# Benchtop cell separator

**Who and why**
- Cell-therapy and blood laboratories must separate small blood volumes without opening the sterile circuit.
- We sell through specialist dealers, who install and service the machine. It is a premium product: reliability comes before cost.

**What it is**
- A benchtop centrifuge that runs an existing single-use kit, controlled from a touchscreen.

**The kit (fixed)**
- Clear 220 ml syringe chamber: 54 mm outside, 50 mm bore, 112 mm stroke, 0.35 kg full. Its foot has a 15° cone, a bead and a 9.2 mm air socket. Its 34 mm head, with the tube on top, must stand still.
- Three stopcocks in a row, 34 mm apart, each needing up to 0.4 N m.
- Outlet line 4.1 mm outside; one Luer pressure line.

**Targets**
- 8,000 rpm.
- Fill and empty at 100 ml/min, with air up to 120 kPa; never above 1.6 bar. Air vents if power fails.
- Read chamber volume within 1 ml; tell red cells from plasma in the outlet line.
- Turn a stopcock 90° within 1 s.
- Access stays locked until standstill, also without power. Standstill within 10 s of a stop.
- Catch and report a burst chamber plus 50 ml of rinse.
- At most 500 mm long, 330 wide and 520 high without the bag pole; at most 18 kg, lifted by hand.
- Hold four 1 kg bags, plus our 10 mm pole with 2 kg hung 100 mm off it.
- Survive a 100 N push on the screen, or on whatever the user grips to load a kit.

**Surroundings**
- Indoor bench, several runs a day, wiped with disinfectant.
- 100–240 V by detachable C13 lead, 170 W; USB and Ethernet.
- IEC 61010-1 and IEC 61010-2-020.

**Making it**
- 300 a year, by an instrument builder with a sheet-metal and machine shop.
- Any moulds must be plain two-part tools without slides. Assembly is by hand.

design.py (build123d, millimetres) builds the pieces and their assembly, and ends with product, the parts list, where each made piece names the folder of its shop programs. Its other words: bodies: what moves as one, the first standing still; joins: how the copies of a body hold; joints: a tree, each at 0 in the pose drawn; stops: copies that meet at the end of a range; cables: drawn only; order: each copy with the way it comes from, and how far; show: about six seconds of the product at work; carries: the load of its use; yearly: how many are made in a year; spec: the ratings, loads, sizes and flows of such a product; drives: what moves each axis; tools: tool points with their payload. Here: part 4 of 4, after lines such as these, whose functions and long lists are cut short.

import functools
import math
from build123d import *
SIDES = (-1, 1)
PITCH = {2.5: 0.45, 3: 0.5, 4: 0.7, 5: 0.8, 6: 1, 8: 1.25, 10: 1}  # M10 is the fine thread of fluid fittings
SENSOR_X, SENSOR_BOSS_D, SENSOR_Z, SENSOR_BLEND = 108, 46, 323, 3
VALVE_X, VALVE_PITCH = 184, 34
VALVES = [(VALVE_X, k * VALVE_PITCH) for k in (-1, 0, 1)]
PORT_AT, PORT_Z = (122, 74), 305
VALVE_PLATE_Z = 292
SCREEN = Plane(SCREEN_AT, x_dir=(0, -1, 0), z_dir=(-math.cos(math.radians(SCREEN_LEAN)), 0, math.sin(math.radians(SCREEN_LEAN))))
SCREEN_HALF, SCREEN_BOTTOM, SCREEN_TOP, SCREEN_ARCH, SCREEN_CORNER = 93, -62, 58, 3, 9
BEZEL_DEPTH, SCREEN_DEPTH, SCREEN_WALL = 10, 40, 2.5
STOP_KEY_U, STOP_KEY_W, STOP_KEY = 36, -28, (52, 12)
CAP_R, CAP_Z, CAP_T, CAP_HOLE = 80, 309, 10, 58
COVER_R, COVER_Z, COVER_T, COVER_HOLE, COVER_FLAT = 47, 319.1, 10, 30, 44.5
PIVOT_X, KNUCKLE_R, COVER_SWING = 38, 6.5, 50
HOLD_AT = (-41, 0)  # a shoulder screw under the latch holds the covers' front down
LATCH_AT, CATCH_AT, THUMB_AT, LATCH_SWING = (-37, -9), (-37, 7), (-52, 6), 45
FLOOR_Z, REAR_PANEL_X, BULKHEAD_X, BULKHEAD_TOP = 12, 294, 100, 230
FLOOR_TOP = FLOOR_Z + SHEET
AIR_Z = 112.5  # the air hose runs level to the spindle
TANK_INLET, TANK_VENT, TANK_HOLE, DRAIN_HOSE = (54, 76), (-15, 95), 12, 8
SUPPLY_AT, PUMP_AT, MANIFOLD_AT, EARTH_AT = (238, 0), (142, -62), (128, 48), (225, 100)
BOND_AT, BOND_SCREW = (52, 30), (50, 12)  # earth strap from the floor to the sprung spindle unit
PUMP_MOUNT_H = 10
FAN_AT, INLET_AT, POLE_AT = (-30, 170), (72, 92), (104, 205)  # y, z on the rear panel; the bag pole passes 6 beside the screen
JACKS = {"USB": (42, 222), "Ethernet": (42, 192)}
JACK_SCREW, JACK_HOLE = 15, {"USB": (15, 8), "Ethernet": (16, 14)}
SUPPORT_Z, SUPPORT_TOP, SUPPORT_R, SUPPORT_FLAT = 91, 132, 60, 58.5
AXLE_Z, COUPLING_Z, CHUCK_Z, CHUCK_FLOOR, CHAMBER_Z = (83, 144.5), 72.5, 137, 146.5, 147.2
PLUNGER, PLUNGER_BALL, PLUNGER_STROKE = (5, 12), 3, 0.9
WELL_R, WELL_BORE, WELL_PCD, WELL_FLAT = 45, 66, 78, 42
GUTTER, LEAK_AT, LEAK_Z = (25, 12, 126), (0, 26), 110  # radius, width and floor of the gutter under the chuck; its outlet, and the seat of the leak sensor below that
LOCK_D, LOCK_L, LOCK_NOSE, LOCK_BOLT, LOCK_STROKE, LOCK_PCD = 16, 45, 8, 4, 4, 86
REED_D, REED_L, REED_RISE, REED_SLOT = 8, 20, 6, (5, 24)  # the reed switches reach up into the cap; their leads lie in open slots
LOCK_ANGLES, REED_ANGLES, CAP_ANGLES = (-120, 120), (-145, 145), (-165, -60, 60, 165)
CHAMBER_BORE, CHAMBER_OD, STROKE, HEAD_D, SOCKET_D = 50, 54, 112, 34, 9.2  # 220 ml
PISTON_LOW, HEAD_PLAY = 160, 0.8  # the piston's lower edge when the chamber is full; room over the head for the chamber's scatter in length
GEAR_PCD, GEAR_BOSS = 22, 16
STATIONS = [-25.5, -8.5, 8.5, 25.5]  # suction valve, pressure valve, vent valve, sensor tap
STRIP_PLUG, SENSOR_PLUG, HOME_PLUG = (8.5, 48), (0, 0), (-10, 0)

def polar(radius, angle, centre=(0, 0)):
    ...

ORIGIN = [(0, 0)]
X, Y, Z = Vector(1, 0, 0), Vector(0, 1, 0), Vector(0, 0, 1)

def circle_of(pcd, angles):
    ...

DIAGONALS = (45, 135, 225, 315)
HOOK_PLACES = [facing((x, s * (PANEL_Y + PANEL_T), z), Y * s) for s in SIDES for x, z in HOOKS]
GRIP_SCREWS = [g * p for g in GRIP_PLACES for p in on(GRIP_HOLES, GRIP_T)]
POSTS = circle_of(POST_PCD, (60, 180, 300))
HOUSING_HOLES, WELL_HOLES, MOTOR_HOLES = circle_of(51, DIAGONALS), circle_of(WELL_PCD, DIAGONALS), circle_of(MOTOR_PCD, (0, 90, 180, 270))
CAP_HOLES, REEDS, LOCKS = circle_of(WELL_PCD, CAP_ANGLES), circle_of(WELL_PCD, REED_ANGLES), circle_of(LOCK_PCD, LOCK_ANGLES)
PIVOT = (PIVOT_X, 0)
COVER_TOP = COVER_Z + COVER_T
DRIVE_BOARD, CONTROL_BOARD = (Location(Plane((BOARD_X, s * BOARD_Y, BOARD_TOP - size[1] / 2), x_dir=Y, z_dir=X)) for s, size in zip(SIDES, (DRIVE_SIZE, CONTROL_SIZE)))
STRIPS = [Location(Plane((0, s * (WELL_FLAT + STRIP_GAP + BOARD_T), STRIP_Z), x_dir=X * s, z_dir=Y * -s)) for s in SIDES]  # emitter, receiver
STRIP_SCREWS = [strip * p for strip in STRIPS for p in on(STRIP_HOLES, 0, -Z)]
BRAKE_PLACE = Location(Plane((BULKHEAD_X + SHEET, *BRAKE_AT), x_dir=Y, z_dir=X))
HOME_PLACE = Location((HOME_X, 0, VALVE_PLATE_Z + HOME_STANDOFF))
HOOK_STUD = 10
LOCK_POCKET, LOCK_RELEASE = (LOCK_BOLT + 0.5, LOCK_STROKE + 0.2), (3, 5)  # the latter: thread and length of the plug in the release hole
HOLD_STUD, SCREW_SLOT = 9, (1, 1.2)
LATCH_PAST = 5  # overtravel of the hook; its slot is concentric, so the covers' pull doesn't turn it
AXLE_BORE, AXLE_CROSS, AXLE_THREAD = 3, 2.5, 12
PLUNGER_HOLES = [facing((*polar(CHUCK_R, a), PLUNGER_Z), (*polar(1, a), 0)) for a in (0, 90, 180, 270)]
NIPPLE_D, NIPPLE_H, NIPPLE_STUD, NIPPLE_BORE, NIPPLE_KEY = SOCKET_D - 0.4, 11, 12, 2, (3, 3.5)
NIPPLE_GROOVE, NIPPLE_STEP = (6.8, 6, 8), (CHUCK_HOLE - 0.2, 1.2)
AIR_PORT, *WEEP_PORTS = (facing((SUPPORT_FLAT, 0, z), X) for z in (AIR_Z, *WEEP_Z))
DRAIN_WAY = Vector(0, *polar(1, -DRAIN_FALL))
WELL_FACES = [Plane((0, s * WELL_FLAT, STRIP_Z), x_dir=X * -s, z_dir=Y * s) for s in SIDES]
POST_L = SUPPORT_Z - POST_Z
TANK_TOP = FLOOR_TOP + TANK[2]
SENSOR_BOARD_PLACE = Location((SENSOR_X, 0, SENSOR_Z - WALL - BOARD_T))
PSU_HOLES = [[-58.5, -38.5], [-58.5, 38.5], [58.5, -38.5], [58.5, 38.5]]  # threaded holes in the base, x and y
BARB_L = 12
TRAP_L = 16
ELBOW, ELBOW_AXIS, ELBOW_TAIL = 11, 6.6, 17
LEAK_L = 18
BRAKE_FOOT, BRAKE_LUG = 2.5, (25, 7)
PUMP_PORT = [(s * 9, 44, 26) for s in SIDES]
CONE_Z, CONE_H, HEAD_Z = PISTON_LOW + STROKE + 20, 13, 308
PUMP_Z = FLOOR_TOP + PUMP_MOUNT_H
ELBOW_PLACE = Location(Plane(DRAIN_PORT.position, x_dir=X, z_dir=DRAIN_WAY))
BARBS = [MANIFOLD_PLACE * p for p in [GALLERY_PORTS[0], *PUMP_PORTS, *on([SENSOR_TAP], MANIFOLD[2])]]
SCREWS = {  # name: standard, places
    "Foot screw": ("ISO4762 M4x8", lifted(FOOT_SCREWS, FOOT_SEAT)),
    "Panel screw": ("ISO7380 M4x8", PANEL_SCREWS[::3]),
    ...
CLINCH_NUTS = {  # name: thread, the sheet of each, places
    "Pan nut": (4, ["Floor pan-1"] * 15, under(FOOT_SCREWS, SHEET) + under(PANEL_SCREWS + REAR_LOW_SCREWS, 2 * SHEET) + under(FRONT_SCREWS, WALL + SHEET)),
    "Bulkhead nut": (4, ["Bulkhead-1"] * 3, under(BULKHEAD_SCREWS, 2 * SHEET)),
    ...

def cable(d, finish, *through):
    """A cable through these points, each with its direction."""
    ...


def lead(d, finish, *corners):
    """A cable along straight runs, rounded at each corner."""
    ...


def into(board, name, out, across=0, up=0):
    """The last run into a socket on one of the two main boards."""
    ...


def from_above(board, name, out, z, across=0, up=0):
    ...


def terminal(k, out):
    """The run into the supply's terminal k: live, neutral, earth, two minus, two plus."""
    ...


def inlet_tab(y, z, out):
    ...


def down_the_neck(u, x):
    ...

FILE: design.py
def out_of_the_well(radius, angle, end, level, z):
    """From the lower end of a lock or a reed switch, out through its notch and round the well at height z."""
    return [(*polar(radius, angle), end), (*polar(radius, angle), level), (*polar(66, angle), level), (*polar(68, angle), z), (*polar(76, math.copysign(100, angle)), z), (64, math.copysign(66, angle), z)]


def tip(place):
    return [(place * Location((0, 0, z))).position for z in (BARB_L, BARB_L + 17)]


HOSE, GREY, BLACK, EARTH = "#7fb2d9 plastic", "grey plastic", "black plastic", "#9fbf2a plastic"
PUMP_TIPS = [[(PUMP_AT[0] + x, PUMP_AT[1] + y + run, PUMP_Z + z) for run in (0, 17)] for x, y, z in PUMP_PORT]
TAG_Z, REED_END = FLOOR_TOP + 2.2, CAP_Z - REED_L + REED_RISE
CABLES = [
    lead(2.2, "brown plastic", *inlet_tab(-7, -15.5, 12), *inlet_tab(-4, 10.5, 12)[::-1]),  # live, through the fuse to the switch
    lead(2.2, "blue plastic", *inlet_tab(7, -15.5, 12), *inlet_tab(4, 10.5, 12)[::-1]),  # neutral to the switch
    lead(2.2, "brown plastic", *inlet_tab(-4, 17.5, 24), (240, 100, 100), *terminal(0, 100)),
    lead(2.2, "blue plastic", *inlet_tab(4, 17.5, 17), (247, 94, 98), *terminal(1, 92)),
    lead(2.4, EARTH, *inlet_tab(0, -11.5, 30), (196, EARTH_AT[1], 50), (196, EARTH_AT[1], TAG_Z), (EARTH_AT[0] - 14, EARTH_AT[1], TAG_Z)),
    lead(2.4, EARTH, (EARTH_AT[0] + 14, EARTH_AT[1], TAG_Z + 4), (259.75, EARTH_AT[1], TAG_Z + 4), *terminal(2, EARTH_AT[1])[1:]),
    lead(2.4, EARTH, *[(BOND_SCREW[0] + x, BOND_SCREW[1], SUPPORT_Z - 2.2) for x in (14, 26)], (86, 22, 60), *[(BOND_AT[0] + x, BOND_AT[1], TAG_Z) for x in (24, 14)]),
    lead(2.6, "red plastic", *terminal(5, 91)[::-1], *from_above(DRIVE_BOARD, "supply", 34, 90, -2.5)),
    lead(2.6, BLACK, *terminal(4, 91)[::-1], *from_above(DRIVE_BOARD, "supply", 38, 90, 2.5)),
    lead(5, BLACK, (26, 0, 42), (50, 0, 42), (72, -34, 48), (119, -34, 48), (119, -34, 78), *from_above(DRIVE_BOARD, "spindle", 30, 84)),
    lead(3, GREY, (23, 0, 21), (55, 0, 21), (78, -28.8, 48), (115, -28.8, 48), (115, -28.8, 85), *from_above(CONTROL_BOARD, "tacho", 26, 102)),
    lead(3, BLACK, (PUMP_AT[0], -100, 60), (PUMP_AT[0] + 10, -100, 80), *from_above(DRIVE_BOARD, "pump", 44, 84)),
    *[lead(3, BLACK, (MANIFOLD_AT[0], MANIFOLD_AT[1] + y, 70), (MANIFOLD_AT[0], MANIFOLD_AT[1] + y, 84), *from_above(DRIVE_BOARD, "valves", 28, 94, 3 - 3 * k)) for k, y in enumerate(STATIONS[:3])],
    *[lead(2.5, BLACK, (VALVE_X - 19, y - 4, 214), (VALVE_X - 31 + 3 * k, y - 4, 214), *into(DRIVE_BOARD, f"stopcock {k + 1}", 22 + 3 * k)) for k, (_, y) in enumerate(VALVES)],
    *[lead(2.5, GREY, (VALVE_X - 19, y + 4, 214), (VALVE_X - 31, y + 4, 214), *into(CONTROL_BOARD, f"encoder {k + 1}", 20)) for k, (_, y) in enumerate(VALVES)],
    lead(4, GREY, *into(DRIVE_BOARD, "link", 28)[::-1], *into(CONTROL_BOARD, "link", 28)),
    lead(2.5, BLACK, (281, FAN_AT[0], FAN_AT[1] - 39), (281, FAN_AT[0], 108), *from_above(DRIVE_BOARD, "fan", 44, 150)),
    *[lead(3, BLACK, *out_of_the_well(LOCK_PCD / 2, a, CAP_Z - LOCK_L, CAP_Z - LOCK_L - 9, 236), *from_above(DRIVE_BOARD, f"{side} lock", 20, 236)) for side, a in zip(("near", "far"), LOCK_ANGLES)],
    *[lead(1.5, GREY, *out_of_the_well(WELL_PCD / 2, a + 1.8 * s, REED_END, REED_END - 7, 243 + s), *from_above(DRIVE_BOARD, f"{side} switch", out - s, 243 + s, up=s))
      for side, a, out in zip(("near", "far"), REED_ANGLES, (22, 26)) for s in SIDES],
    *[lead(2, BLACK, *[(BRAKE_PLACE * Location((0, s * (BRAKE_LUG[0] - 1), w))).position for w in (BRAKE_LUG[1] + 1, 16)], (122, -6, 92 + 4 * s), (160 + 2 * s, -14, 100 + 2 * s), *from_above(DRIVE_BOARD, "brake", 50 + 2 * s, 110 + 2 * s, up=2 * s)) for s in SIDES],
    lead(2, GREY, (*LEAK_AT, LEAK_Z - LEAK_L), (*LEAK_AT, 82), (0, 44, 82), (0, 44, 60), (78, -31, 52.4), (112, -31, 52.4), (112, -31, 82), *from_above(CONTROL_BOARD, "leak", 20, 108)),
    lead(4, GREY, *[(HOME_PLACE * Location((*HOME_PLUG, w))).position for w in (-1, -40)], *from_above(CONTROL_BOARD, "home", 28, 240)),  # five cores
    *[lead(4, GREY, *[(strip * Location((*STRIP_PLUG, w))).position for w in (-1, -22)], (64, s * 68, 254), *from_above(CONTROL_BOARD, name, 28 + 2 * s, 254))
      for s, strip, name in zip(SIDES, STRIPS, ("emitter", "receiver"))],  # five and seven cores
    lead(4, GREY, (SENSOR_BOARD_PLACE * Location((*SENSOR_PLUG, -1))).position, (SENSOR_X + SENSOR_PLUG[0], 0, 278), *from_above(CONTROL_BOARD, "line", 22, 246)),  # six cores
    lead(4, BLACK, *down_the_neck(-16, 236), (224, 72, 250), *from_above(CONTROL_BOARD, "computer", 34, 246)),
    lead(4, BLACK, *down_the_neck(-4, 238), (238, *JACKS["USB"]), (REAR_PANEL_X - 26, *JACKS["USB"])),
    lead(4, GREY, *down_the_neck(8, 228), (228, *JACKS["Ethernet"]), (REAR_PANEL_X - 26, *JACKS["Ethernet"])),
    lead(2.6, "red plastic", *[SCREEN.from_local_coords((STOP_KEY_U, v, STOP_KEY_W)) for v in (SCREEN_TOP + 2.2, -40)], SCREEN.from_local_coords((22, -47, -18)), *down_the_neck(22, 236)[1:], (224, -62, 252),
         (158, -62, 252), *from_above(DRIVE_BOARD, "stop key", 32, 252)),
    lead(0.8, "orange plastic", *[SCREEN.from_local_coords(p) for p in ((64, 0, -12.5), (64, 0, -17.4), (49, 0, -17.4))]),  # flat cable to the display
    lead(4, HOSE, *tip(BARBS[0]), (122, -19, 78), (124, 0, AIR_Z), tip(AIR_PORT * Location((0, 0, TRAP_L)))[0]),  # manifold to spindle
    lead(4, HOSE, *PUMP_TIPS[1], (175, 3, 50), *tip(BARBS[1])[::-1]),  # suction
    lead(4, HOSE, *PUMP_TIPS[0], (150, 8, 76), (175, 39.5, 62), *tip(BARBS[2])[::-1]),  # pressure
    lead(4, HOSE, tip(BARBS[3])[0], (122, 73.5, 80), *from_above(CONTROL_BOARD, "air", 36, 102)),
    lead(4, HOSE, (*PORT_AT, PORT_Z - 19), (*PORT_AT, 256), *from_above(CONTROL_BOARD, "fluid", 46, 232)),
    cable(DRAIN_HOSE, HOSE, ((ELBOW_PLACE * Location((ELBOW / 2 + ELBOW_TAIL, 0, ELBOW_AXIS))).position, X), *[((*TANK_INLET, TANK_TOP + z), -Z) for z in (3, -10)]),  # the well's drain, into the catch tank
]


# ======================================================================== product
def made(names, material, finish):
    return {name: {"folder": name.lower().replace(" ", "_"), "material": material, "finish": finish} for name in names}


def unit(name, material, finish, grams, threads=(), **more):
    return {"bought": name, "material": material, "finish": finish, "grams": grams, **({"threads": list(threads)} if threads else {}), **more}


def thread(d, points, z0, z1, male=False):
    return [{"male": male, "d": d, "pitch": PITCH[d], "from": [x, y, z0], "to": [x, y, z1]} for x, y in points]


def copies(name, count=None):
    count = count or len(SCREWS[name][1] if name in SCREWS else CLINCH_NUTS[name][2])
    return [f"{name}-{k + 1}" for k in range(count)]


def put(names, way=None, travel=30, **more):
    step = {"put": [names] if isinstance(names, str) else list(names), **more}
    return step if way is None else {**step, "from": [round(v, 5) for v in way], "travel": travel}


def fit(names, places, travel=25):
    """One step for each direction from which these fasteners go in."""
    ways = {}
    for name, place in zip(names, places):
        ways.setdefault(tuple(round(v, 5) + 0 for v in Plane(place).z_dir), []).append(name)
    return [put(group, way, travel) for way, group in ways.items()]


def drive_in(name, travel=25):
    return fit(copies(name), SCREWS[name][1], travel)


def press_in(name, part=slice(None)):
    return fit(copies(name)[part], CLINCH_NUTS[name][2][part], 4)


def group(name, *steps):
    return {"group": name, "steps": [s for step in steps for s in (step if isinstance(step, list) else [step])]}


STEEL, ALUMINIUM, STAINLESS, ACETAL, WHITE = "steel DC01", "aluminium 6061-T6", "stainless steel 303", "acetal (POM)", "#f2f2f0"
MOTOR = "brushless DC motor 42 mm, 24 V, 100 W, 8000 rpm, 0.12 N m, with Hall sensors and tachometer"
GEAR_MOTOR = "planetary gear motor 28 mm, 100:1, 24 V, 0.35 A, 60 rpm, 0.6 N m, with encoder"
CHAMBER = "single-use separation chamber 220 ml, with air-driven piston and rotary seal"
LOCK = "locking solenoid 16 x 45, nose M8 with wiper, bolt 4, stroke 4, locked by its spring, 24 V, 15 W to release and 2 W to hold, with a contact that is closed when the bolt is out"
BALL_PLUNGER = "ball plunger M5 x 12, stainless, ball 3, stroke 0.9, 6 to 12 N, with locking patch"
BUFFER, SUPPLY, FOOT = "rubber buffer mount 20 x 20 M6, stud 18 mm and tapped hole", "enclosed power supply 24 V 150 W, 6.5 A, 159 x 97 x 30", "rubber foot 20 x 12, screw hole M4, 9 kg"
INLET, FAN = "IEC appliance inlet with switch and fuse, C14, 10 A, screwed", "axial fan 80 x 80 x 25, 24 V, 64 m3/h"
M5_STUB = thread(5, ORIGIN, 0, -4, True)
PIECES = {
    **made(["Top shell", "Screen bezel", "Screen back", "Screen neck"], "ABS V0", WHITE + " plastic"),
    **made(["Right panel", "Left panel"], "galvanised steel DX51D", WHITE + " paint"),  # their flanges stay bare, and earth them on the floor pan
    **made(["Floor pan", "Bulkhead", "Rear panel", "Valve plate"], STEEL, "zinc steel"),
    **made(["Right rail", "Left rail", "Screen bracket"], "structural steel S355", "zinc steel"),
    **made(["Head liner", "Cover pad"], "rubber EPDM", "black rubber"),
    **made(["Well collar"], "foam", "black rubber"),
    **made(["Well cap", "Stopcock holder"], ACETAL, WHITE + " plastic"),
    **made(["Line sensor"], "PC", WHITE + " paint"),
    **made(["Grip", "Pin bush", "Eye hood"], ACETAL, "black plastic"),
    **made(["Near cover", "Far cover"], "aluminium 7075-T6", "#8a8b8d anodised aluminium"),
    **made(["Chuck"], "aluminium 7075-T6", "anodised aluminium"),
    **made(["Support plate", "Coupling housing", "Motor plate", "Lantern ring", "Manifold", "Pole socket"], ALUMINIUM, "anodised aluminium"),
    **made(["Well tube"], ALUMINIUM, "black anodised aluminium"),
    **made(["Bag hook", "Latch", "Catch pin", "Pressure port", "Drive pin", "Post", "Air nipple"], STAINLESS, "stainless steel"),
    **made(["Axle"], "stainless steel 420", "stainless steel"),
    **made(["Well window"], "PET", "clear"),
    **made(["Drive board", "Control board", "Emitter strip", "Receiver strip", "Line sensor board", "Home board"], "FR4", "green plastic"),
    **made(["Hold down screw"], STAINLESS, "stainless steel"),
    **made(["Catch tank"], "HDPE", "white plastic"),
    **made(["Tank hatch", "Bench bracket"], "galvanised steel DX51D", WHITE + " paint"),
    **made(["Drip shield"], STEEL, "zinc steel"),
    **{name: {"bought": standard} for name, (standard, _) in SCREWS.items()},
    **{name: {"bought": f"CLINCH M{d}"} for name, (d, _, _) in CLINCH_NUTS.items()},
    **{name: {"bought": standard} for name, standard in {
        "Insert": "INSERT M4x6", "Stop pin": "ISO2338 5x20", "Latch stop": "ISO2338 3x12", "Cover magnet": "MAGNET 6x3", "Port nut": "ISO4035 M8", "Pin screw": "ISO4026 M3x4", "Pin seal": "ORING 6.5x1.5",
        "Bearing inner ring": "BEARING 6000", "Bearing outer ring": "BEARING 6000", "Lantern seal": "ORING 24x1", "Nipple seal": "ORING 5x1", "Chuck seal": "ORING 6.5x1.5", "Standoff": "STANDOFF M3x10", "Earth stud": "STUD M4x12",
        "Supply washer": "ISO7089 M3", "Earth nut": "ISO4032 M4", "Earth lock nut": "ISO10511 M4", "Fan nut": "ISO10511 M4", "Buffer washer": "DIN137 M6",
        "Well seal": "ORING 68x1", "Sensor seal": "ORING 35x1", "Chuck pin": "ISO2338 3x6", "Home magnet": "MAGNET 3x2", "Home standoff": "STANDOFF M3x6", "Tank peg": "STANDOFF M3x16"}.items()},
    "Bush clip": unit("shaft circlip DIN 471 14 x 1, groove 13.4 x 1.1", "spring steel", "blackened spring steel", 0.65),
    "Pivot screw": unit("shoulder screw 5 x 18, M4, low head, with locking patch", "stainless steel", "stainless steel", 4.2, thread(4, ORIGIN, 0, -7, True)),
    "Release plug": unit("hexagon socket set screw M3 x 5, stainless, with locking patch", "stainless steel", "stainless steel", 0.2, thread(LOCK_RELEASE[0], ORIGIN, 0, -LOCK_RELEASE[1], True)),
    "Cover switch": unit("reed switch in a barrel 8 x 20, normally open, 24 V 0.5 A", "pbt", "black plastic", 2),
    "Latch spring": unit("wave spring washer 5.3 x 10 x 0.2, free height 1.2, 20 N at 0.5", "stainless spring steel 301", "steel", 0.1, flexible=True),
    "Lock coil": unit(LOCK, "steel and copper", "zinc steel", 48, thread(LOCK_NOSE, ORIGIN, 0, CAP_T - 0.5, True)),
    "Lock bolt": unit(LOCK, "steel", "steel", 10),
    "Leak sensor": unit("optical liquid sensor M10x1, 5 V, with sealing ring", "PPSU", "black plastic", 6, thread(10, ORIGIN, 0, -8, True)),
    "Drain elbow": unit("hose barb elbow M10x1, with sealing coat on its thread, hose 6 mm, brass", "brass", "brass", 15, thread(10, ORIGIN, 0, -8, True)),
    "Brake resistor": unit("aluminium-housed resistor 3.9 ohm, 25 W", "aluminium", "aluminium", 14),
    "Image sensor": unit("linear image sensor, 960 pixels on 120 mm, 5 V, analogue output", "glass", "black plastic", 4),
    **{f"{colour} lamp": unit(f"side-looking LED, {colour.lower()}, 20 mA", "epoxy", "clear", 0.1) for colour in ("Red", "Green")},
    "Line eye": unit("side-looking phototransistor for visible light", "epoxy", "clear", 0.1),
    "Stopcock motor": unit(GEAR_MOTOR, "steel and zinc", "steel", 186, thread(3, circle_of(GEAR_PCD, DIAGONALS), 0, -5)),
    "Stopcock shaft": unit(GEAR_MOTOR, "steel C45", "steel", 5.3),
    "Display": unit("7 inch colour touch display 1280 x 800, 5 V 3 W, with bonding tape", "glass", "#3c3b3a plastic", 230),
    "Computer": unit("pico-ITX computer, 24 V 10 W, with heat sink, USB and Ethernet", "FR4 and aluminium", "green plastic", 160),
    "Stop key": unit("self-adhesive membrane stop key 52 x 12, normally closed, 24 V", "PET", "#4a2626 plastic", 1),
    "Preload spring": unit("wave spring washer 22 x 26 for bearing 6000, free height 1.2", "spring steel", "steel", 0.4, flexible=True),
    "Shaft seal": unit("rotary shaft seal 10 x 22 x 5, low-friction PTFE lip for dry running, FKM-covered case, 12000 rpm", "rubber FKM and PTFE", "black rubber", 3),
    "Air seal": unit("rotary pressure shaft seal 12 x 22 x 6, lightly sprung low-friction PTFE lip for dry running, FKM-covered case, 12000 rpm, vacuum to 3 bar", "rubber FKM and PTFE", "black rubber", 3),
    "Chuck plunger": unit(BALL_PLUNGER, "stainless steel", "stainless steel", 1.4, thread(PLUNGER[0], ORIGIN, 0, -PLUNGER[1], True)),
    "Plunger ball": unit(BALL_PLUNGER, "stainless steel", "stainless steel", 0.11),
    "Coupling": unit("flexible clamp coupling 19 x 18, bores 5 and 6, 0.8 N m, with its clamp screws", "aluminium", "aluminium", 11),
    "Spindle motor": unit(MOTOR, "steel and copper", "black paint", 330, thread(3, MOTOR_HOLES, 0, -6.5)),
    "Spindle rotor": unit(MOTOR, "steel", "steel", 80),
    "Tachometer": unit(MOTOR, "pbt", "black plastic", 20),
    "Buffer stud plate": unit(BUFFER, "zinc steel", "zinc steel", 8.6, thread(6, ORIGIN, 0, -18, True)),
    "Buffer rubber": unit(BUFFER, "rubber, 55 shore a", "black", 5.6, flexible=True),
    "Buffer nut plate": unit(BUFFER, "zinc steel", "zinc steel", 5.8, thread(6, ORIGIN, 20, 14)),
    "Strip spacer": unit("spacer sleeve 6 x 3.2 x 3, nylon", "PA6", "white plastic", 0.1),
    "Chamber barrel": unit(CHAMBER, "PC", "clear", 70),
    "Chamber piston": unit(CHAMBER, "PP", "white plastic", 18),
    "Piston ring": unit(CHAMBER, "silicone", "black rubber", 0.8),
    "Chamber head": unit(CHAMBER, "PC", "#1c1c1c plastic", 18),
    "Air valve": unit("miniature solenoid valve 3/2, 15 mm, manifold mount with face seals, 24 V 2 W, vacuum to 3 bar", "pbt and brass", "black plastic", 42),
    "Vent valve": unit("miniature solenoid valve 2/2, normally open, orifice 1.2, 15 mm, manifold mount with face seals, 24 V 2 W, vacuum to 3 bar", "pbt and brass", "black plastic", 42),
    "Hose barb": unit("hose barb M5 for 2.5 bore hose, with sealing ring", "brass", "brass", 2, M5_STUB),
    "Liquid trap": unit("in-line filter 20 mm with hydrophobic membrane 0.2 um, M5 and hose barb, 4 bar", "PP", "white plastic", 4, M5_STUB),
    "Relief valve": unit("relief valve M5, opens at 1.4 bar", "brass", "brass", 12, M5_STUB),
    "Air filter": unit("sintered filter silencer M5", "bronze", "brass", 3, M5_STUB),
    "Pump": unit("diaphragm air pump 24 V 12 W, 4 l/min, 2 bar and vacuum", "PPS and steel", "dark grey plastic", 380),
    "Pump mount": unit("vibration mount 10 x 10 M3, two tapped holes", "zinc steel", "black rubber", 2.5, thread(3, ORIGIN, 0, 4) + thread(3, ORIGIN, PUMP_MOUNT_H, PUMP_MOUNT_H - 4)),
    "Foot": unit(FOOT, "rubber", "black rubber", 3.3),
    "Foot washer": unit(FOOT, "zinc steel", "zinc steel", 0.6),
    "Grommet": unit("rubber grommet 16 x 12 x 2", "rubber", "black rubber", 1.2),
    "Tank grommet": unit("rubber grommet for a 12 mm hole, 12 x 8, 3 mm panel", "rubber", "black rubber", 1),
    "Tank vent": unit("vent filter 25 mm with hydrophobic membrane 0.2 um, stem 8", "PP", "white plastic", 3),
    "Power supply": unit(SUPPLY, "aluminium", "aluminium", 480, thread(3, PSU_HOLES, 0, 2)),
    "Terminal cover": unit(SUPPLY, "pc", "clear", 2),
    "Earth tag": unit("ring terminal M4, 1.5 mm2", "copper", "tin", 1),
    "Mains inlet": unit(INLET, "pa6", "black plastic", 28),
    "Mains rocker": unit(INLET, "pc", "red plastic", 1.5),
    "Fan frame": unit(FAN, "pbt, glass-filled", "black plastic", 43.5),
    "Fan rotor": unit(FAN, "pbt, glass-filled", "dark grey plastic", 30),
    **{f"{name} jack": unit(f"{name} panel jack with moulded lead", "PVC", "black plastic", 25, thread(3, [(s * JACK_SCREW, 0) for s in SIDES], 0, -8)) for name in JACKS},
}
for name, threads in {"Bag hook": thread(5, ORIGIN, -2, -HOOK_STUD, True), "Catch pin": thread(4, ORIGIN, -2, -8, True), "Far cover": thread(4, [CATCH_AT], COVER_TOP, COVER_Z), "Pressure port": thread(8, ORIGIN, -2, -12, True),
                      "Post": thread(6, ORIGIN, POST_L + 2, POST_L + 10, True), "Support plate": thread(6, POSTS, SUPPORT_Z, SUPPORT_Z + 12),
                      "Air nipple": thread(5, ORIGIN, -NIPPLE_STEP[1] - 2, -NIPPLE_STUD, True), "Axle": thread(5, ORIGIN, AXLE_Z[1], AXLE_Z[1] - AXLE_THREAD),
                      "Hold down screw": thread(4, ORIGIN, -2, -HOLD_STUD, True), "Well tube": thread(4, [HOLD_AT], CAP_Z, CAP_Z - 12)}.items():
    PIECES[name]["threads"] = threads

JOINS = [
    *[[nut, sheet, "press"] for name, (_, sheets, _) in CLINCH_NUTS.items() for nut, sheet in zip(copies(name), sheets)],
    *[[name, "Top shell-1", "press"] for name in copies("Insert", 10) + copies("Pin bush", 3)],  # the inserts are melted in
    *[[f"Bush clip-{k}", f"Pin bush-{k}", "snap"] for k in (1, 2, 3)],
    *[[name, "Bulkhead-1", "press"] for name in copies("Standoff", 8)],
    *[[name, "Valve plate-1", "press"] for name in copies("Home standoff", 2)],
    *[[f"Home magnet-{k}", f"Drive pin-{k}", "glue"] for k in (1, 2, 3)],
    *[[name, "Line sensor board-1", "solder"] for name in ("Red lamp-1", "Green lamp-1", *copies("Line eye", 2))], ["Image sensor-1", "Receiver strip-1", "solder"],
    *[[name, "Well tube-1", "glue"] for name in copies("Well window", 2)],
    *[[name, "Axle-1", "press"] for name in copies("Bearing inner ring", 2)], ["Chuck pin-1", "Chuck-1", "press"],
    ["Shaft seal-1", "Support plate-1", "press"], *[[name, "Lantern ring-1", "press"] for name in copies("Air seal", 2)], ["Coupling-1", "Axle-1", "clamp"], ["Coupling-1", "Spindle rotor-1", "clamp"],
    *[["Chamber barrel-1", name, "snap"] for name in copies("Plunger ball", 4)],  # pushed in and pulled out by hand
    ["Catch tank-1", "Floor pan-1", "rests"], ["Tank vent-1", "Tank grommet-2", "press"], *[[name, "Floor pan-1", "press"] for name in copies("Tank peg", 4)],
    ["Stop pin-1", "Well tube-1", "press"], ["Stop pin-2", "Well tube-1", "press"], ["Latch stop-1", "Near cover-1", "press"],
    ["Head liner-1", "Near cover-1", "glue"], ["Cover pad-1", "Near cover-1", "glue"],
    ["Cover magnet-1", "Near cover-1", "glue"], ["Cover magnet-2", "Far cover-1", "glue"], *[[name, "Floor pan-1", "press"] for name in copies("Earth stud", 2)],
    ["Display-1", "Screen bezel-1", "glue"], ["Stop key-1", "Screen back-1", "glue"], ["Screen neck-1", "Top shell-1", "glue"],  # the neck is bedded in sealant against spills
]

V, W = SCREEN.y_dir, SCREEN.z_dir
ORDER = [
    group("spindle unit",
          put("Support plate-1"), put("Shaft seal-1", -Z, 50), put("Leak sensor-1", -Z, 35), put("Drain elbow-1", DRAIN_WAY, 10),
          group("lantern", put("Lantern ring-1"), [put([f"Air seal-{k}", f"Lantern seal-{k}"], Z * s, 15) for k, s in enumerate(SIDES, 1)]),
          group("axle", put("Axle-1"), put(["Bearing inner ring-1", "Bearing outer ring-1"], -Z, 35), put("@lantern", Z, 50), put(["Bearing inner ring-2", "Bearing outer ring-2"], Z, 30)), put("@axle", -Z, 60),
          put("Preload spring-1", -Z), put("Coupling housing-1", -Z),
          group("motor", put(["Spindle motor-1", "Spindle rotor-1", "Tachometer-1"]), put("Motor plate-1", Z), drive_in("Motor screw"), put("Coupling-1", Z)), put("@motor", -Z), drive_in("Housing screw", 45),
          group("chuck", put("Chuck-1"), put("Chuck pin-1", X, 10), [put([f"Chuck plunger-{k}", f"Plunger ball-{k}"], Plane(hole).z_dir, 15) for k, hole in enumerate(PLUNGER_HOLES, 1)]), put("@chuck", Z, 15),
          group("nipple", put("Air nipple-1"), put("Chuck seal-1", Z, 10), put("Nipple seal-1", -Z, 15)), put("@nipple", Z, 25),
          group("well", put("Well tube-1"), put("Well seal-1", -Z), fit(copies("Well window", 2), [f.location for f in WELL_FACES]), fit(copies("Strip spacer", 4), STRIP_SCREWS), put("Emitter strip-1", -Y),
                group("receiver", put("Receiver strip-1"), put("Image sensor-1", -Y, 10)), put("@receiver", Y), drive_in("Strip screw"), put(copies("Cover switch", 2), Z)), put("@well", Z, 40), drive_in("Well screw", 35),
          put("Liquid trap-1", X, 10), put("Earth tag-4", -Z), drive_in("Bond screw"), put(copies("Post", 3), -Z, 15), [put([f"Buffer {part}-{k}" for part in ("stud plate", "rubber", "nut plate")], -Z) for k in (1, 2, 3)]),
    group("chassis",
          put("Floor pan-1"), press_in("Pan nut"), put(copies("Earth stud", 2), -Z, 15), put(copies("Tank peg", 4), -Z, 20), [put([f"Foot-{k}", f"Foot washer-{k}"], -Z) for k in (1, 2, 3, 4)], drive_in("Foot screw"),
          put(["Power supply-1", "Terminal cover-1"], Z), put(copies("Supply washer", 4), -Z), drive_in("Supply screw"), 
          put("Earth tag-1", Z), put("Earth nut-1", Z), put(["Earth tag-2", "Earth tag-3"], Z), put(copies("Earth lock nut", 2), Z),
          put(copies("Pump mount", 4), Z), drive_in("Mount screw"), put("Pump-1", Z), drive_in("Pump screw"),
          group("manifold", put("Manifold-1"), fit(copies("Hose barb", 4), BARBS), put("Relief valve-1", Y), put("Air filter-1", -Y), put("Air filter-2", Y), put(copies("Air valve", 2) + ["Vent valve-1"], Z), drive_in("Air valve screw")),
          put("@manifold", Z, 40), drive_in("Manifold screw"),
          group("bulkhead", put("Bulkhead-1"), press_in("Bulkhead nut"), press_in("Brake nut"), put(copies("Standoff", 8), -X, 15), put(copies("Grommet", 2), X, 10),
                put(["Drive board-1", "Control board-1", "Brake resistor-1"], X), drive_in("Board screw"), drive_in("Brake screw")),
          put("@bulkhead", Z, 70), drive_in("Bulkhead screw")),
    group("top",
          put("Top shell-1"), put(copies("Insert", 10), -Z, 15), put(copies("Pin bush", 3), Z, 15), put(copies("Bush clip", 3), -Z, 15), put(copies("Stopcock holder", 2), Z), drive_in("Holder screw"),
          put("Pressure port-1", Z), put("Port nut-1", -Z), group("sensor head", put("Line sensor-1"), put("Sensor seal-1", -Z, 5)), put("@sensor head", Z),
          group("eyes", put("Line sensor board-1"), put(["Red lamp-1", "Green lamp-1", *copies("Line eye", 2)], Z, 10), put(copies("Eye hood", 2), Z, 20)), put("@eyes", -Z), drive_in("Sensor screw"),
          group("stopcock drives", put("Valve plate-1"), put(copies("Home standoff", 2), -Z, 10), [put([f"Stopcock motor-{k}", f"Stopcock shaft-{k}"], -Z) for k in (1, 2, 3)], drive_in("Gear screw"),
                put(copies("Drive pin", 3), Z), put(copies("Pin screw", 3), X, 10), put(copies("Pin seal", 3), Z, 15), put(copies("Home magnet", 3), -X, 10), put("Home board-1", Z), drive_in("Home screw")),
          put("@stopcock drives", -Z, 40),
          [step for k, side in enumerate(("Right", "Left")) for step in (
              group(f"{side} rail", put(f"{side} rail-1"), press_in(f"{side} rail nut"), press_in("Hook nut", slice(2 * k, 2 * k + 2)), put(f"Grip-{k + 1}", Z),
                    fit(copies("Grip screw")[2 * k:2 * k + 2], GRIP_SCREWS[2 * k:2 * k + 2])), put(f"@{side} rail", -Z, 60))], drive_in("Shell screw"),
          put("Screen bracket-1", -V, 180), drive_in("Bracket screw"), drive_in("Deck screw"),
          put("Screen neck-1", V, 160), put("Screen back-1", -W, 40), put("Stop key-1", V, 10), drive_in("Tongue screw"), put("Computer-1", W), drive_in("Computer screw"),
          group("bezel", put("Screen bezel-1"), put("Display-1", -W)), put("@bezel", W), drive_in("Case screw", 40)),
    group("rear",
          put("Rear panel-1"), press_in("Inlet nut"), put(["Mains inlet-1", "Mains rocker-1"], X, 40), drive_in("Inlet screw"), put(["Fan frame-1", "Fan rotor-1"], -X),
          [put(name, (0, a, b), 15) for name, (a, b) in zip(copies("Fan nut", 4), [(a, b) for a in SIDES for b in SIDES])], drive_in("Fan screw"),
          put([f"{name} jack-1" for name in JACKS], -X), drive_in("Jack screw"), put("Pole socket-1", X), drive_in("Socket screw"),
          group("shield", put("Drip shield-1"), press_in("Shield nut")), put("@shield", -X), drive_in("Shield screw")),
    put("@chassis"), put("@spindle unit", Z, 60), put(copies("Buffer washer", 3), -Z), *drive_in("Buffer screw"), put("@top", Z, 320), *[put(name, path=[[0, 0, -15], [-20, 0, 0], [0, 50 * s, 0]]) for name, s in zip(copies("Rail screw"), SIDES)], *drive_in("Front screw"),
    put("@rear", X, 130), *drive_in("Rear screw"), put("Well collar-1", Z, 15), put(copies("Stop pin", 2), Z, 15),
    group("cap", put("Well cap-1"), [put([f"Lock coil-{k}", f"Lock bolt-{k}"], -Z, 20) for k in (1, 2)]), put("@cap", Z, 60), *drive_in("Cap screw"),
    put("Right panel-1", -Y, 40), group("left panel", put("Left panel-1"), press_in("Hatch nut")), put("@left panel", Y, 40), *drive_in("Panel screw"), put(copies("Bench bracket", 2), -Z), *drive_in("Bench bracket screw"), *fit(copies("Bag hook", 4), HOOK_PLACES),
    group("tank", put("Catch tank-1"), put(copies("Tank grommet", 2), Z, 10), put("Tank vent-1", Z, 15)), put("@tank", path=[[0, 0, 18], [0, 80, 0]]), put("Tank hatch-1", Y), *drive_in("Hatch screw"),
    put(["Chamber barrel-1", "Chamber piston-1", "Piston ring-1", "Piston ring-2", "Chamber head-1"], Z, 190),  # in use it goes in last, between the opened covers
    group("near cover", put("Near cover-1"), put(["Cover magnet-1", "Head liner-1", "Cover pad-1"], -Z), put(["Latch stop-1", "Release plug-1"], Z)), put("@near cover", Z),
    group("far cover", put("Far cover-1"), put("Cover magnet-2", -Z), put(["Catch pin-1", "Release plug-2"], Z)), put("@far cover", Z), put(["Pivot screw-1", "Hold down screw-1"], Z),
    put("Latch-1", Z), put("Latch spring-1", Z), put("Pivot screw-2", Z),
]


def hinge(name, at, on="frame", **more):
    return {"name": name, "type": "hinge", "on": on, "moves": name, "at": list(at), "axis": [0, 0, 1], **more}


STOPCOCKS = [f"stopcock {k}" for k in (1, 2, 3)]
BOLTS = ["near bolt", "far bolt"]
product = {
    "name": "Benchtop cell separator",
    "yearly": 300,
    "pieces": PIECES,
    "bodies": {
        "frame": ["Floor pan-1"],
        "spindle": ["Axle-1", "Chuck-1", "Chuck pin-1", *copies("Chuck plunger", 4), *copies("Plunger ball", 4), "Air nipple-1", "Chuck seal-1", "Nipple seal-1",
                    *copies("Bearing inner ring", 2), "Coupling-1", "Spindle rotor-1", "Chamber barrel-1"],
        "piston": ["Chamber piston-1", *copies("Piston ring", 2)],
        **{name: [f"{piece}-{k + 1}" for piece in ("Stopcock shaft", "Drive pin", "Pin screw", "Pin seal", "Home magnet")] for k, name in enumerate(STOPCOCKS)},
        "near cover": ["Near cover-1", "Cover magnet-1", "Head liner-1", "Cover pad-1", "Latch stop-1", "Release plug-1", "Pivot screw-2", "Latch spring-1"],
        "far cover": ["Far cover-1", "Cover magnet-2", "Catch pin-1", "Release plug-2"],
        "latch": ["Latch-1"],
        **{name: [f"Lock bolt-{k + 1}"] for k, name in enumerate(BOLTS)},
    },
    "joins": JOINS,  # the screws of the spindle unit, pump and stopcock drives and the catch pin and hold-down screw also get thread locker
    "joints": [
        hinge("spindle", (0, 0, AIR_Z)),
        {"name": "piston", "type": "slide", "on": "spindle", "moves": "piston", "at": [0, 0, CONE_Z - 10], "axis": [0, 0, -1], "range": [0, STROKE]},
        *[hinge(name, (*at, VALVE_PLATE_Z), range=[-180, 180]) for name, at in zip(STOPCOCKS, VALVES)],
        hinge("latch", (*LATCH_AT, COVER_TOP + 9), "near cover", range=[-LATCH_PAST, LATCH_SWING], holds_by=["Latch spring-1", "Latch-1"]),
        hinge("near cover", (*PIVOT, COVER_Z + 2.5), range=[0, COVER_SWING], after={"near bolt": LOCK_STROKE, "latch": LATCH_SWING}),
        hinge("far cover", (*PIVOT, COVER_TOP - 3.5), range=[-COVER_SWING, 0], after={"far bolt": LOCK_STROKE, "latch": LATCH_SWING}),
        *[{"name": name, "type": "slide", "on": "frame", "moves": name, "at": [*at, CAP_Z - 5], "axis": [0, 0, -1], "range": [0, LOCK_STROKE]} for name, at in zip(BOLTS, LOCKS)],
    ],

    "stops": [
        {"joint": "latch", "at": -LATCH_PAST, "between": ["Latch-1", "Catch pin-1"]}, {"joint": "latch", "at": LATCH_SWING, "between": ["Latch-1", "Latch stop-1"]},
        {"joint": "near cover", "at": 0, "between": ["Near cover-1", "Hold down screw-1"]}, {"joint": "near cover", "at": COVER_SWING, "between": ["Near cover-1", "Stop pin-1"]},
        {"joint": "far cover", "at": 0, "between": ["Far cover-1", "Hold down screw-1"]}, {"joint": "far cover", "at": -COVER_SWING, "between": ["Far cover-1", "Stop pin-2"]},
        *[{"joint": "piston", "at": at, "between": ["Chamber piston-1", "Chamber barrel-1"]} for at in (0, STROKE)],
        *[{"joint": name, "at": at, "between": [f"Lock bolt-{k + 1}", f"Lock coil-{k + 1}"]} for k, name in enumerate(BOLTS) for at in (0, LOCK_STROKE)],
    ],
    "drives": [
        {"joint": "spindle", "by": ["Spindle motor-1", "Spindle rotor-1"], "rated": 0.12, "peak": 0.18, "speed": 48000},  # 8000 rpm, one to one
        # The pump drives the piston: up with 120 kPa (at most 160; the relief valve opens at 140) on 19.6 cm2, down with 70 kPa of vacuum (135 N), at 100 ml/min
        {"joint": "piston", "by": ["Chamber barrel-1", "Chamber piston-1"], "rated": 235, "peak": 310, "speed": 0.85},
        *[{"joint": name, "by": [f"Stopcock motor-{k + 1}", f"Stopcock shaft-{k + 1}"], "rated": 0.6, "peak": 1.2, "speed": 300} for k, name in enumerate(STOPCOCKS)],
        *[{"joint": name, "by": [f"Lock coil-{k + 1}", f"Lock bolt-{k + 1}"], "rated": 3, "peak": 5, "speed": 100} for k, name in enumerate(BOLTS)],
    ],
    "tools": [{"on": "Chuck-1", "at": [0, 0, CHAMBER_Z], "payload_kg": 0.35}],
    "carries": [{"on": [name], "newtons": 10} for name in copies("Bag hook", 4)],
    # Rails: mains 100-240 V, 200 VA, through the fused two-pole inlet to the supply; earth to its own stud and on to the supply.
    #   24 V 6.5 A from the supply to the drive board. Two force-guided relays in series, and a soft start behind them, feed the spindle bridge and from there the pump, the air valves and the stopcock bridges.
    #   24 V 0.7 A by the link to the control board and on to the computer, which feeds the display. Each board makes its own 5 V, and the drive board 12 V for its gate driver.
    # Drive board: spindle motor 4.5 A, 6.5 A peak, with its Hall sensors; three stopcock motors 0.35 A; pump 0.5 A; three air valves 0.08 A; two locks 0.63 A, then 0.08 A; fan 0.1 A.
    #   The stop key, both cover switches and the contacts of both bolts lie in series with both relays' coils. After any break they stay open until a new start, which a welded relay bars.
    #   The contacts close without current; the soft start then charges the bridge's capacitors with about 1 A.
    #   The spindle's draw on the supply is limited to 4.5 A; its gate driver has a dead time, and cuts the bridge by itself at 8.4 A.
    #   Either open relay lays the bridge on the brake resistor, which needs no power: 5 A at 8000 rpm, under 100 rpm in 4 s.
    #   Springs lock the bolts. Their coils are fed only while both relays are open, and the processor draws them only at a standstill.
    #   Air: each 3/2 valve joins one port of the pump to open air or, when on, to the chamber. The 2/2 valve is shut only while it is fed, so a stop or a power failure vents the chamber.
    #   At each start every stopcock turns until its magnet meets the home board's Hall switch; its encoder counts from there.
    # Control board: tachometer, three stopcock encoders, home board, emitter and receiver strips, line sensor, leak sensor, air and fluid pressure (by hose), serial line to the computer.
    "cables": CABLES,
    "order": ORDER,
    "show": [
        {"move": {"near bolt": LOCK_STROKE, "far bolt": LOCK_STROKE}, "seconds": 0.2},
        {"move": {"latch": LATCH_SWING}, "seconds": 0.4},
        {"move": {"near cover": COVER_SWING, "far cover": -COVER_SWING}, "seconds": 0.8},
        {"move": {"near cover": 0, "far cover": 0}, "seconds": 0.8},
        {"move": {"latch": 0}, "seconds": 0.4},
        {"move": {"near bolt": 0, "far bolt": 0}, "seconds": 0.2},
        {"move": {"stopcock 1": 90, "stopcock 2": 90}, "seconds": 0.5},
        {"move": {"spindle": 1440, "piston": STROKE}, "seconds": 1.4, "steady": True},
        {"move": {"spindle": 2160, "stopcock 1": 0, "stopcock 2": -90, "stopcock 3": 180}, "seconds": 0.7, "steady": True},
        {"move": {"spindle": 3600, "piston": 0}, "seconds": 1.4, "steady": True},
        {"move": {"stopcock 2": 0, "stopcock 3": 0}, "seconds": 0.6},
    ],
    "spec": {"grams": 16500, "volts": 230, "watts": 170,
             "loads": [{"on": "Screen back-1", "newtons": 100, "way": [round(-v, 3) for v in W], "at": [round(v, 1) for v in SCREEN.from_local_coords((0, 50, -SCREEN_DEPTH))]},
                       {"on": "Latch-1", "newtons": 100, "way": [0, -1, 0], "at": [*THUMB_AT, COVER_TOP + 10]}],
             "flows": [{"of": "air", "bar": 1.6, "in": [SUPPORT_FLAT + 8, 0, AIR_Z], "out": [0, 0, PISTON_LOW - 1], "bore": 1.8}]},
}
